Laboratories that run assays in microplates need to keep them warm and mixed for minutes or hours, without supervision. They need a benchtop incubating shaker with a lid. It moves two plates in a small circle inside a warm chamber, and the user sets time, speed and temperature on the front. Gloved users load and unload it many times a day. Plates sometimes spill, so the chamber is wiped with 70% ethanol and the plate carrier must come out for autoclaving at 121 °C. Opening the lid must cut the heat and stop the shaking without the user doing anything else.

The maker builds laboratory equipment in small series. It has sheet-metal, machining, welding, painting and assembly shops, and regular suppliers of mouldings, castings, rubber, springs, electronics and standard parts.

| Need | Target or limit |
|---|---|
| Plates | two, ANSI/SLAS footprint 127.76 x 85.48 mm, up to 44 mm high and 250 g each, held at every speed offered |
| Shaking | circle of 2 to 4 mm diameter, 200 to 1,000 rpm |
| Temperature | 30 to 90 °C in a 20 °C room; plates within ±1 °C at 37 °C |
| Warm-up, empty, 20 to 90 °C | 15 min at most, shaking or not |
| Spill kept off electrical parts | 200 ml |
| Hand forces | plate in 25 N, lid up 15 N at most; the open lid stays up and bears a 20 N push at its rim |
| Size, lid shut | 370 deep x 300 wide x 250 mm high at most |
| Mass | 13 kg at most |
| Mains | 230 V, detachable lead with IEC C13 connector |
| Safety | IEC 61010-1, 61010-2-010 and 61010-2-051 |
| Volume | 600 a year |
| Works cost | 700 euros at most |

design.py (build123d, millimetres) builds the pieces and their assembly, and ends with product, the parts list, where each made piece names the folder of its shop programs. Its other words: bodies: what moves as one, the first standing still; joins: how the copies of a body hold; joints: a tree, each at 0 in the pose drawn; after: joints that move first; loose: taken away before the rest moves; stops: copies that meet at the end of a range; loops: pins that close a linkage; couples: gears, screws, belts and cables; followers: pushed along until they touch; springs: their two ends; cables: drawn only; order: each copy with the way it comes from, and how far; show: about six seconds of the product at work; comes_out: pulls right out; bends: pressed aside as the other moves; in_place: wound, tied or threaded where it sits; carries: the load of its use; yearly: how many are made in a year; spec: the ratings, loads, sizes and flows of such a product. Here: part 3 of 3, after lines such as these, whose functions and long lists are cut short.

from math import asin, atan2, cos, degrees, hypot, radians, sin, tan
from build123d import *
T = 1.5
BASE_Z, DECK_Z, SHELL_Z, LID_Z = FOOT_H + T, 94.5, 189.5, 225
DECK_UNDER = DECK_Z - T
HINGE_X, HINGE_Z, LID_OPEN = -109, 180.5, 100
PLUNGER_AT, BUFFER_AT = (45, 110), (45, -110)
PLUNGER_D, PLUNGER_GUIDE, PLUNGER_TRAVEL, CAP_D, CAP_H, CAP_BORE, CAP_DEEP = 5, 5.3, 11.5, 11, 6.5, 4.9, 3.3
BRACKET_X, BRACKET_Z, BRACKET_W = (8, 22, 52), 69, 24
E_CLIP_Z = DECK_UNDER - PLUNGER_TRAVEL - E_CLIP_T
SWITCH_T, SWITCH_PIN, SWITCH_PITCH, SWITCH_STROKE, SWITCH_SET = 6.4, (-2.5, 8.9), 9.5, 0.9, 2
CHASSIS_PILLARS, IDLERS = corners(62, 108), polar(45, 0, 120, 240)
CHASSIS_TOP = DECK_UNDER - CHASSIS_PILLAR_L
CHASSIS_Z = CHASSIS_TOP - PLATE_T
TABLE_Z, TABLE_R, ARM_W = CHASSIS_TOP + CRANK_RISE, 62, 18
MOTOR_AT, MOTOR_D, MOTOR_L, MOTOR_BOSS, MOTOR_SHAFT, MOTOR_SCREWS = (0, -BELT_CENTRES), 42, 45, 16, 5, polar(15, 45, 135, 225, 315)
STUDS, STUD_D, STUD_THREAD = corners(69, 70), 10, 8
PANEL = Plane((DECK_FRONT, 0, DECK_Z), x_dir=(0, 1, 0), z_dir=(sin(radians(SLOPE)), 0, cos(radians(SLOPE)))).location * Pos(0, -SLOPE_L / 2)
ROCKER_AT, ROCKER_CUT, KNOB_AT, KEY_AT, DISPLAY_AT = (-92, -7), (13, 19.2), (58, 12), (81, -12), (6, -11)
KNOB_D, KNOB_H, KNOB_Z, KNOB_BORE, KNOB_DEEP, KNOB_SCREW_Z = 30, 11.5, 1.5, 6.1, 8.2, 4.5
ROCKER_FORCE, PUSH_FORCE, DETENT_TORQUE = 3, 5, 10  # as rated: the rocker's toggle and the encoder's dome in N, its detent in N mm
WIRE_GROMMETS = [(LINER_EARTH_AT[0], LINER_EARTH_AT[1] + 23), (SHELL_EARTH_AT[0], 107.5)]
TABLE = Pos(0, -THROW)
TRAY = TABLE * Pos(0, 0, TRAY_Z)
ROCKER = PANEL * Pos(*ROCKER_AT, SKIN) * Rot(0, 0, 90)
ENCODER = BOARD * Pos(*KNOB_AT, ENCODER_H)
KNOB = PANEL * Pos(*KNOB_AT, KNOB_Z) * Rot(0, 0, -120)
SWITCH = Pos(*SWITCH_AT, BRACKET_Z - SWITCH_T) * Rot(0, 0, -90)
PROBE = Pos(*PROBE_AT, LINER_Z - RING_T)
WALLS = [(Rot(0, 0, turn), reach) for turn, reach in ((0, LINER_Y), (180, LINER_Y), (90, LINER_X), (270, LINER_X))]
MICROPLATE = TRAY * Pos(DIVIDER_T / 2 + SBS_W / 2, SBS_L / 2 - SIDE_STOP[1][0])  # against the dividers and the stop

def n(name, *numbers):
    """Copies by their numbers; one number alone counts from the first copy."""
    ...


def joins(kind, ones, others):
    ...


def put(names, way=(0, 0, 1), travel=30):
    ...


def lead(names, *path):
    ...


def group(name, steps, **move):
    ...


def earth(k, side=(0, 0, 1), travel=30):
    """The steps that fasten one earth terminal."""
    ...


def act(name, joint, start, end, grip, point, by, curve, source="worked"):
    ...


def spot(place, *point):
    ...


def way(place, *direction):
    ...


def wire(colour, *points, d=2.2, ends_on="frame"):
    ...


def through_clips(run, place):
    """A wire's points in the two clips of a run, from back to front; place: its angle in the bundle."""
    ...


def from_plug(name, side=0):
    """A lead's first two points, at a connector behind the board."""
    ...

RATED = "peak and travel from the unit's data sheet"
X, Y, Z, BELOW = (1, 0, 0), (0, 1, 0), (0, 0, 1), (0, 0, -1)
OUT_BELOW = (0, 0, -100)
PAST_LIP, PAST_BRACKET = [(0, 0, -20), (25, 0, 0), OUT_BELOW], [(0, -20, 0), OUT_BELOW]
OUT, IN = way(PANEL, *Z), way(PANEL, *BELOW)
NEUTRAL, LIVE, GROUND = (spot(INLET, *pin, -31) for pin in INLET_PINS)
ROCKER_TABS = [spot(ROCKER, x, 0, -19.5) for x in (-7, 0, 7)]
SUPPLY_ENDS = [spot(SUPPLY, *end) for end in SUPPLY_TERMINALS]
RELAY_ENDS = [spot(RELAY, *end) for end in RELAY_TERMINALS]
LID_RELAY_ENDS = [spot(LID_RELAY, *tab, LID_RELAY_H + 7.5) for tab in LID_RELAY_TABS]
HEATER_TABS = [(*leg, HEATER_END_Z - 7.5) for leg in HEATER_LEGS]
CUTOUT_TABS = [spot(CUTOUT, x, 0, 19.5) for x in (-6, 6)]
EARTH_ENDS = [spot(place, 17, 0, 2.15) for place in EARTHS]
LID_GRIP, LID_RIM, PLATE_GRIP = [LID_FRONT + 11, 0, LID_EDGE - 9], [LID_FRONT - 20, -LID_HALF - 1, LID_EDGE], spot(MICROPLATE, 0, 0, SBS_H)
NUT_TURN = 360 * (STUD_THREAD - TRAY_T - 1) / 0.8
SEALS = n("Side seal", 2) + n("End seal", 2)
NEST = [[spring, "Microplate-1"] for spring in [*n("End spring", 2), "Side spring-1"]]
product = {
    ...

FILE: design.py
    "bodies": {
        "frame": ["Base-1"],
        "lid": ["Lid-1", "Lid panel-1", *n("Lid cheek", 2), *n("Lid post", 4), "Lid pad-1", *n("Panel screw", 4), *n("Pivot bush", 2)],
        "motor": ["Motor shaft-1", "Motor pulley-1", "Set screw-4"],
        "crank": ["Main crank-1", "Counterweight-1", "Crank pulley-1", "Fan-1", "Fan hub-1", "Eccentric bearing inner-1",
                  *n("Fan screw", 3), *n("Set screw", 3), *n("Bearing inner", 2)],
        **{f"idler {k}": [f"Idler crank-{k}", *n("Bearing inner", k + 2, k + 5), *n("Circlip", k, k + 3)] for k in (1, 2, 3)},
        "table": ["Shaking plate-1", "Eccentric bearing outer-1", "Tray-1", *n("Bearing outer", 6, 7, 8), *n("Tray stud", 4), *n("Cap screw M5", 5, 6, 7, 8),
                  *n("Drip washer", 4), *n("Tray post", 4), "Earth terminal-11", "Earth washer-11", "Earth screw-4",
                  *n("Divider", 2), *n("End spring", 4), *n("Side spring", 2), *n("Side stop", 2), *n("Tray washer", 4), *n("Dome nut", 1, 3, 4)],
        "tray nut": ["Dome nut-2"], "microplate": ["Microplate-1"],  # all four nuts come off, and both nests take a plate
        "plunger": ["Plunger-1", "Plunger cap-1", "Plunger clip-1"], "switch pin": ["Lid switch pin-1"],
        "rocker": ["Rocker-1"], "knob": ["Knob-1", "Knob screw-1", "Encoder shaft-1"], "key": ["Key button-1"],
    },
    "joins": [
        *joins("weld", n("Base cheek", 2), "Base-1"), *joins("weld", n("Lid cheek", 2), "Lid-1"),  # TIG, ground flush
        *joins("weld", "Switch bracket-1", "Base-1"), *joins("weld", n("Lid post", 4), "Lid-1"),  # spot and stud welds
        *joins("weld", n("End spring", 4) + n("Side spring", 2) + n("Side stop", 2), "Tray-1"),  # spot welds; the springs at the tail of the foot
        *joins("weld", n("Divider", 2), "Tray-1"), *joins("weld", n("Sleeve", 5) + n("Guard post", 4), "Liner-1"), *joins("weld", n("Pivot boss", 2), "Shell-1"),  # TIG
        *joins("weld", n("Weld stud", 2), ["Liner-1", "Shell-1"]), *joins("weld", n("Cut-out stud", 2), "Liner-1"),
        *joins("press", n("Clinch nut", 1, 2), "Bottom plate-1"),
        *joins("press", n("Clinch nut", 3, 4, 5, 6, 7, 8) + n("Board standoff", 4) + n("Clip stud", 4) + n("Earth stud", 5) + n("Pillar stud", 4), "Base-1"),  # self-clinching
        *joins("press", "Plunger cap-1", "Plunger-1"),
        *joins("glue", n("Bearing outer", 8), ["Bearing housing-1"] * 2 + ["Chassis-1"] * 3 + ["Shaking plate-1"] * 3),  # retaining compound
        *joins("glue", "Eccentric bearing outer-1", "Shaking plate-1"),
        *joins("press", [*n("Bearing inner", 2), "Eccentric bearing inner-1"], "Main crank-1"),
        # Threadlocker on what turns or shakes
        *joins("glue", n("Pivot screw", 2), n("Pivot boss", 2)), *joins("glue", n("Fan screw", 3), "Fan hub-1"),
        *joins("glue", n("Set screw", 4), ["Counterweight-1", "Crank pulley-1", "Fan hub-1", "Motor pulley-1"]),
        *joins("glue", n("Cap screw M4", 5), "Chassis-1"), *joins("glue", n("Cap screw M5", 8), n("Chassis pillar", 4) + n("Tray stud", 4)),
        *joins("glue", n("Motor screw", 4), "Motor-1"), *joins("glue", n("Pillar screw", 4), n("Chassis pillar", 4)),
        *joins("glue", n("Tray post", 4), n("Tray stud", 4)), *joins("glue", n("Shell pillar", 4), n("Pillar stud", 4)),
        *joins("glue", n("Supply screw", 2), "Power supply-1"), *joins("glue", n("Standoff screw", 4), n("Liner standoff", 4)),
        *joins("snap", n("Circlip", 6), n("Idler crank", 3)), *joins("snap", "Plunger clip-1", "Plunger-1"),
        *joins("snap", ["Mains inlet-1", "Power switch-1", *n("Wire grommet", 2)], "Base-1"), *joins("snap", "Lid buffer-1", "Shell-1"),
        *joins("solder", ["Display-1", "Encoder-1", "Key switch-1", "Run lamp-1", *n("Mode lamp", 3)], "Control board-1"),
        *joins("glue", ["Front foil-1", "Band-1"], "Base-1"), *joins("glue", "Overlay-1", "Front foil-1"),
        *joins("glue", n("Wall pad", 4), "Liner-1"), *joins("glue", "Lid pad-1", "Lid panel-1"),
        *joins("clamp", SEALS, "Liner-1"), *joins("glue", n("Side seal", 1, 1, 2, 2), n("End seal", 2)),
    ],
    "joints": [
        {"name": "lid", "type": "hinge", "on": "frame", "moves": "lid", "at": [HINGE_X, 0, HINGE_Z], "axis": [0, -1, 0], "range": [0, LID_OPEN]},
        {"name": "motor", "type": "hinge", "on": "frame", "moves": "motor", "at": [*MOTOR_AT, CHASSIS_Z], "axis": Z},
        {"name": "crank", "type": "hinge", "on": "frame", "moves": "crank", "at": [0, 0, CHASSIS_Z], "axis": Z},
        {"name": "table", "type": "hinge", "on": "crank", "moves": "table", "at": spot(TABLE, 0, 0, TABLE_Z), "axis": Z},
        *[{"name": f"idler {k}", "type": "hinge", "on": "frame", "moves": f"idler {k}", "at": [*xy, CHASSIS_TOP], "axis": Z} for k, xy in enumerate(IDLERS, 1)],
        {"name": "plate", "type": "slide", "on": "table", "moves": "microplate", "at": spot(MICROPLATE, 0, 0, 0), "axis": Z, "range": [0, 35],
         "loose": True, "after": {"lid": LID_OPEN}},
        {"name": "tray nut", "type": "screw", "on": "table", "moves": "tray nut", "at": spot(TRAY, *STUDS[1], 0), "axis": Z, "pitch": 0.8,
         "range": [0, NUT_TURN], "comes_out": True, "after": {"lid": LID_OPEN}},
        {"name": "plunger", "type": "slide", "on": "frame", "moves": "plunger", "at": [*PLUNGER_AT, DECK_Z], "axis": Z, "range": [0, PLUNGER_TRAVEL]},
        {"name": "switch pin", "type": "slide", "on": "frame", "moves": "switch pin", "at": spot(SWITCH, *SWITCH_PIN, SWITCH_T / 2), "axis": X, "range": [0, SWITCH_STROKE]},
        {"name": "rocker", "type": "hinge", "on": "frame", "moves": "rocker", "at": spot(ROCKER, 0, 0, 1), "axis": way(ROCKER, *Y), "range": [0, 20]},
        {"name": "knob", "type": "turn-slide", "on": "frame", "moves": "knob", "at": spot(ENCODER, 0, 0, 0), "axis": IN, "range": [0, 0.5]},
        {"name": "key", "type": "slide", "on": "frame", "moves": "key", "at": spot(PANEL, *KEY_AT, 0), "axis": IN, "range": [0, 0.3]},
    ],
    "stops": [{"joint": "lid", "at": 0, "between": ["Lid panel-1", "Lid buffer-1"]}, {"joint": "lid", "at": LID_OPEN, "between": ["Lid-1", "Shell-1"]},
              {"joint": "plunger", "at": PLUNGER_TRAVEL, "between": ["Plunger clip-1", "Base-1"]}],
    "loops": [{"between": [f"idler {k}", "table"], "at": spot(TABLE, *xy, TABLE_Z), "axis": Z} for k, xy in enumerate(IDLERS, 1)],
    "couples": [{"follows": "crank", "drive": "motor", "between": ["Crank pulley-1", "Motor pulley-1"], "belt": "Belt-1"}],
    "followers": [{"joint": "plunger", "between": ["Plunger cap-1", "Lid panel-1"], "toward": 1},
                  {"joint": "switch pin", "between": ["Lid switch pin-1", "Plunger-1"], "toward": 1}],
    "springs": [{"copy": "Plunger spring-1", "from": ["frame", [*PLUNGER_AT, BRACKET_Z + T]], "to": ["plunger", [*PLUNGER_AT, E_CLIP_Z]]}],
    "bends": NEST,
    "carries": [{"on": ["Tray-1"], "newtons": 10}],
    "cables": [
        wire("brown", LIVE, (-70, -56, 33), (-74, -80, 36), (-84, -108, 66), (-72, -119, 84), *through_clips(0, 90), (80, -118, 84), (130, -108, 56), ROCKER_TABS[1]),
        wire("brown", ROCKER_TABS[2], (138, -80, 50), (125, -40, 44), (122, -29, 39), SUPPLY_ENDS[0]),
        wire("brown", ROCKER_TABS[2], (142, -70, 44), (150, -12, 48), (152, 6, 54), LID_RELAY_ENDS[0]),
        wire("brown", LID_RELAY_ENDS[1], (130, 20, 51), (118, 24, 36), RELAY_ENDS[0]),
        wire("red", *from_plug("coil", -2), (130, 41, 56), LID_RELAY_ENDS[2], d=1.5),  # fed through the lid switch
        wire("black", *from_plug("coil", 2), (130, 47, 56), LID_RELAY_ENDS[3], d=1.5),
        wire("brown", RELAY_ENDS[1], (88, 30, 50), (78, 26, 80), *through_clips(1, 0)[::-1], (-66, 20, 86), (-79, 12, 78), CUTOUT_TABS[1]),
        wire("brown", CUTOUT_TABS[0], (-79, -6, 78), (-68, 4, 84), (-56, 16, 87), *through_clips(1, 180), (66, 20, 86), (76, 16, 73), HEATER_TABS[0]),
        wire("blue", HEATER_TABS[1], (86, -15, 60), (106, -22, 40), SUPPLY_ENDS[1]),
        wire("blue", NEUTRAL, (-74, -70, 31), (-80, -84, 38), (-87, -108, 66), (-72, -117, 82), *through_clips(0, 330), (80, -116, 80), (108, -80, 50), (112, -32, 42), SUPPLY_ENDS[1]),
        wire("blue", SUPPLY_ENDS[1], (116, -36, 44), (146, -75, 42), ROCKER_TABS[0]),
        wire("green-yellow", GROUND, (-70, -56, 25), (-75, -40, 32), (-78, -38, 60), (-70, -38, 84), EARTH_ENDS[0]),
        wire("green-yellow", EARTH_ENDS[1], (-62, -24, 88), (-46, -22, 84), *[(*WIRE_GROMMETS[0], z) for z in (DECK_UNDER - 3, DECK_Z + 3)], EARTH_ENDS[5]),
        wire("green-yellow", EARTH_ENDS[2], (-72, 42, 86), (-86, 54, 68), (-86, 78, 57), (-72, 85, 55), EARTH_ENDS[8]),
        wire("green-yellow", EARTH_ENDS[3], (-94, 92, 86), (-83, 104, 82), *[(*WIRE_GROMMETS[1], z) for z in (DECK_UNDER - 3, DECK_Z + 4)], EARTH_ENDS[6]),
        wire("green-yellow", EARTH_ENDS[4], (96, -82, 84), (70, -104, 34), (62, -70, 26), (58, -48, 18), EARTH_ENDS[7]),
        wire("green-yellow", EARTH_ENDS[7], (52, -46, 12), (66, -20, 24), (96, -14, 34), SUPPLY_ENDS[2]),
        wire("green-yellow", EARTH_ENDS[9], (10, 86, 57), (20, 84, 70), (6, 80, 79), EARTH_ENDS[10], ends_on="table"),  # a slack loop of extra-flexible wire
        wire("red", *from_plug("supply", -2), (104, -26, 42), SUPPLY_ENDS[4], d=1.5),
        wire("black", *from_plug("supply", 2), (108, -30, 44), SUPPLY_ENDS[3], d=1.5),
        wire("red", *from_plug("relay", -2.5), (118, 60, 45), (116, 84, 40), RELAY_ENDS[2], d=1.5),
        wire("black", *from_plug("relay"), (104, 60, 45), (91, 84, 40), RELAY_ENDS[3], d=1.5),
        wire("grey", *from_plug("motor"), (100, -60, 58), (80, -92, 58), (40, -92, 58), (MOTOR_D / 2, MOTOR_AT[1], 58), d=4),
        *[wire("white", *from_plug("lid", side), (90, 80, 57), (30, 86, 57), (16, 104 + side, 60), spot(SWITCH, x, -6.5, SWITCH_T / 2), d=1.2) for side, x in ((-1.25, 0.8), (1.25, -8))],
        wire("white", *from_plug("probe"), (104, 64, 60), (93, 77, 68), spot(PROBE, 0, 0, -26), d=3),
    ],
    "order": [
        put("Base-1"), put(n("Board standoff", 4), OUT), put(n("Earth stud", 5) + n("Clip stud", 4)), lead(n("Pillar stud", 4), *PAST_LIP),
        lead(n("Clinch nut", 5, 6), (0, 0, 5), (30, 0, 0), OUT_BELOW), lead(n("Clinch nut", 3, 4, 7, 8), (0, 0, 5), (-30, 0, 0), OUT_BELOW),
        put("Switch bracket-1", BELOW, 100), put("Base cheek-1", (0, -1, 0)), put("Base cheek-2", Y),
        put(n("Wire grommet", 2)), put(n("Cable clip", 4), BELOW, 100), put(n("Clip nut", 4), BELOW, 100),
        put("Front foil-1", OUT), put("Overlay-1", OUT), put(["Power switch-1", "Rocker-1"], OUT), put("Mains inlet-1", (-1, 0, 0), 50),
        *group("board", [put("Control board-1"), put(n("Display spacer", 4) + n("Lamp spacer", 4), OUT), put(["Display-1", "Run lamp-1", *n("Mode lamp", 3)], OUT),
                         put(["Encoder-1", "Encoder shaft-1"], OUT), put(["Key switch-1", "Key button-1"], OUT)],
               path=[way(PANEL, 0, 0, -28), [-50, 0, 0], [0, 0, -90]]),
        put(n("Board screw", 4), IN, 100), put("Knob-1", OUT), put("Knob screw-1", way(KNOB, *X), 20),
        lead("Nut plate-1", (0, -30, 0), OUT_BELOW), put(["Lid switch-1", "Lid switch pin-1"], BELOW, 80), put(n("Switch screw", 2), BELOW, 80),
        put(n("Shell pillar", 4)), put(n("Liner standoff", 4)), put(n("Standoff screw", 4), BELOW, 100),
        *group("drive", [
            put("Chassis-1"), put("Bearing housing-1", BELOW), put(n("Cap screw M4", 3), BELOW),
            *[put([f"Bearing outer-{k}", f"Bearing inner-{k}"]) for k in (3, 4, 5)], put(n("Idler crank", 3)), put(n("Circlip", 3), BELOW),
            *group("crank", [put("Main crank-1"), put(["Bearing outer-2", "Bearing inner-2"], BELOW, 50), put("Bearing spacer-1", BELOW, 50),
                             put(["Bearing outer-1", "Bearing inner-1"], BELOW), put("Counterweight-1", Z, 90), put("Set screw-1", (0, -1, 0)),
                             put(["Eccentric bearing outer-1", "Eccentric bearing inner-1"], Z, 90)], **{"from": Z, "travel": 80}),
            put("Crank pulley-1", BELOW), put("Set screw-2", (0, -1, 0), 130),
            *[put([f"Bearing outer-{k}", f"Bearing inner-{k}"]) for k in (6, 7, 8)], put(n("Circlip", 4, 5, 6)),
            # The plate is lowered on the four outer rings, and the drive turned by hand while the compound is wet
            *group("table", [put("Shaking plate-1"), put(n("Tray stud", 4)), put(n("Cap screw M5", 5, 6, 7, 8), BELOW)], **{"from": Z, "travel": 90}),
            *earth(9), *earth(10), *earth(11),
            *group("motor", [put(["Motor-1", "Motor shaft-1"]), put("Motor plate-1", BELOW, 40), put(n("Motor screw", 4), BELOW),
                             put("Motor pulley-1", BELOW), put("Set screw-4", X)], **{"from": BELOW, "travel": 60}),
            put(n("Cap screw M4", 4, 5), BELOW), {"put": ["Belt-1"], "in_place": "wound"},  # the endless belt is stretched over the pulleys
            put(n("Chassis pillar", 4)), put(n("Cap screw M5", 4), BELOW)], **{"from": BELOW, "travel": 160}),
        put(n("Pillar screw", 4)), put("Floor pad-1", Z, 110), put("Floor pad-2", Z, 110),
        *group("liner", [put("Liner-1"), put([*n("Sleeve", 5), *n("Cut-out stud", 2), "Weld stud-1"], BELOW), put(n("Guard post", 4), Z, 90), put(["Thermal cut-out-1", "Probe ring-1"], BELOW),
                         put(n("Cut-out nut", 2), BELOW), put("Temperature probe-1", BELOW, 80), put("Probe nut-1", Z, 90), *earth(6, BELOW),
                         *[put(f"Wall pad-{k}", way(turn, 0, -1, 0)) for k, (turn, reach) in enumerate(WALLS, 1)]],
               **{"from": Z, "travel": 120}),
        put(n("Post ring", 4) + n("Gland ring", 2), Z, 100), put(n("Heater post", 4), Z, 100), put("Heater-1", Z, 130),
        put(n("Gland nut", 2), BELOW, 110), put(n("Heater screw", 4), Z, 90), put(n("Drip washer", 4), Z, 90), put(n("Tray post", 4), Z, 90),
        *group("fan", [put("Fan hub-1"), put("Fan-1", BELOW), put(n("Fan screw", 3), BELOW)], **{"from": Z, "travel": 90}),
        lead("Set screw-3", (0, -12, 0), (0, 0, 90)), put("Band-1", Z, 110),
        *group("shell", [put("Shell-1"), lead("Pivot boss-1", (0, 5, 0), OUT_BELOW), lead("Pivot boss-2", (0, -5, 0), OUT_BELOW),
                         *[lead(name, (0, -20, 0), OUT_BELOW) for name in ("Weld stud-2", "Earth terminal-7", "Earth washer-7", "Earth nut-7")], put("Lid buffer-1")],
               **{"from": Z, "travel": 110}),
        put(n("Shell screw", 4)), put(n("Side seal", 2)), put(n("End seal", 2)), *[step for k in range(1, 6) for step in earth(k, BELOW, 100)],
        lead("Plunger spring-1", *PAST_BRACKET), *group("plunger", [put("Plunger-1"), put("Plunger cap-1")], **{"from": Z, "travel": 150}),
        lead("Plunger clip-1", *PAST_BRACKET),
        *group("bottom", [put("Bottom plate-1"), put(n("Clinch nut", 1, 2)), put(["Power supply-1", "Heater relay-1", "Lid relay-1"]),
                          put([*n("Supply screw", 2), *n("Relay screw", 4), "Earth screw-1"], BELOW),
                          put(n("Relay nut", 4)), *earth(8)],
               **{"from": BELOW, "travel": 50}),
        put(n("Bottom screw", 4), BELOW), put(n("Foot", 4), BELOW), put(n("Foot screw", 2) + n("Bottom screw", 5, 6), BELOW),
        put("Guard-1", Z, 70), put(n("Guard screw", 4), Z, 70),
        *group("tray", [put("Tray-1"), put(n("Divider", 2)), put(n("End spring", 4), BELOW, 50), put(n("Side spring", 2) + n("Side stop", 2))], **{"from": Z, "travel": 70}),
        put(n("Tray washer", 4), Z, 60), put(n("Dome nut", 4), Z, 60), put("Microplate-1", Z, 60),
        *group("lid", [put("Lid-1"), put(n("Lid post", 4), BELOW, 50), put("Lid cheek-1", (0, -1, 0)), put("Lid cheek-2", Y),
                       *group("lid panel", [put("Lid panel-1"), put("Lid pad-1")], **{"from": BELOW, "travel": 60}),
                       put(n("Panel screw", 4), BELOW), lead("Pivot bush-1", (0, 10, 0), OUT_BELOW), lead("Pivot bush-2", (0, -10, 0), OUT_BELOW)],
               **{"from": Z, "travel": 50}),
        put("Pivot screw-1", (0, -1, 0)), put("Pivot screw-2", Y),
    ],
    # Lifting the lid cuts the heater and brakes the motor at once; the run resumes when the lid shuts
    "show": [{"move": {"rocker": 20}, "seconds": 0.3}, {"light": True, "seconds": 0.3}, {"move": {"knob.turn": 90}, "seconds": 0.5},
             {"move": {"key": 0.3}, "seconds": 0.1}, {"move": {"key": 0, "motor": 900}, "seconds": 0.4, "steady": True},
             {"move": {"motor": 3600}, "seconds": 1.2, "steady": True},
             {"move": {"lid": LID_OPEN}, "seconds": 1.2}, {"move": {"lid": 0}, "seconds": 1}, {"move": {"motor": 8000}, "seconds": 1.9, "steady": True}],
    "spec": {
        "size": [337, 265, 225], "grams": 11000, "volts": 230, "watts": 515, "rpm": 1000, "range_c": [20, 100], "hot": {"Heater-1": 480},
        "mates": [["Tray-1", "SBS nest"]], "meets": ["water", "ethanol"],
        "acts": [
            act("switch on", "rocker", 0, 20, "Rocker-1", spot(ROCKER, 7, 0, 4), ["the switch's own toggle spring"],
                [[0, 1], [8, ROCKER_FORCE], [12, -1], [19.5, -1], [20, ROCKER_FORCE]], RATED),
            act("open lid", "lid", 0, LID_OPEN, "Lid-1", LID_RIM, ["Plunger spring-1"], [[0, 7], [5, 10], [45, 5], [73, 0], [LID_OPEN, -4]]),
            act("take plate from nest", "plate", 0, 35, "Microplate-1", PLATE_GRIP, NEST, [[0, 9], [5, 7], [11, 19], [14, 15], [17, 7], [20, 0.6], [35, 0.6]]),
            act("plate in nest", "plate", 35, 0, "Microplate-1", PLATE_GRIP, NEST, [[35, -0.6], [29, 0], [22, 7], [18, 17], [15, 18], [13, 8], [5, 6], [0, 4]]),
            act("shut lid", "lid", LID_OPEN, 0, "Lid-1", LID_GRIP, ["Plunger spring-1"], [[LID_OPEN, 4], [73, 0], [45, -5], [5, -10], [0, -7]]),
            act("push the knob to choose a setting", "knob.slide", 0, 0.5, "Knob-1", spot(KNOB, 0, 0, KNOB_H), ["the encoder's own snap dome"],
                [[0, 1], [0.3, PUSH_FORCE], [0.4, 3], [0.5, PUSH_FORCE]], RATED),
            act("knob detent", "knob.turn", 0, 18, "Knob-1", spot(KNOB, 0, KNOB_D / 2, KNOB_H / 2), ["the encoder's own detent spring"],
                [[0, 3], [5, DETENT_TORQUE], [13, -4], [18, 3]], RATED),
            act("key press", "key", 0, 0.3, "Key button-1", spot(PANEL, *KEY_AT, 0), ["the key's own snap dome, under the foil"], [[0, 0.5], [0.15, 2.6], [0.25, 1.5], [0.3, 3]]),
            act("undo a tray nut", "tray nut", 0, NUT_TURN, "Dome nut-2", spot(TRAY * Pos(STUDS[1]), 0, 4, 3), [["Dome nut-2", "Tray washer-2"]],
                [[0, 1000], [30, 20], [NUT_TURN, 5]]),
        ]},
}
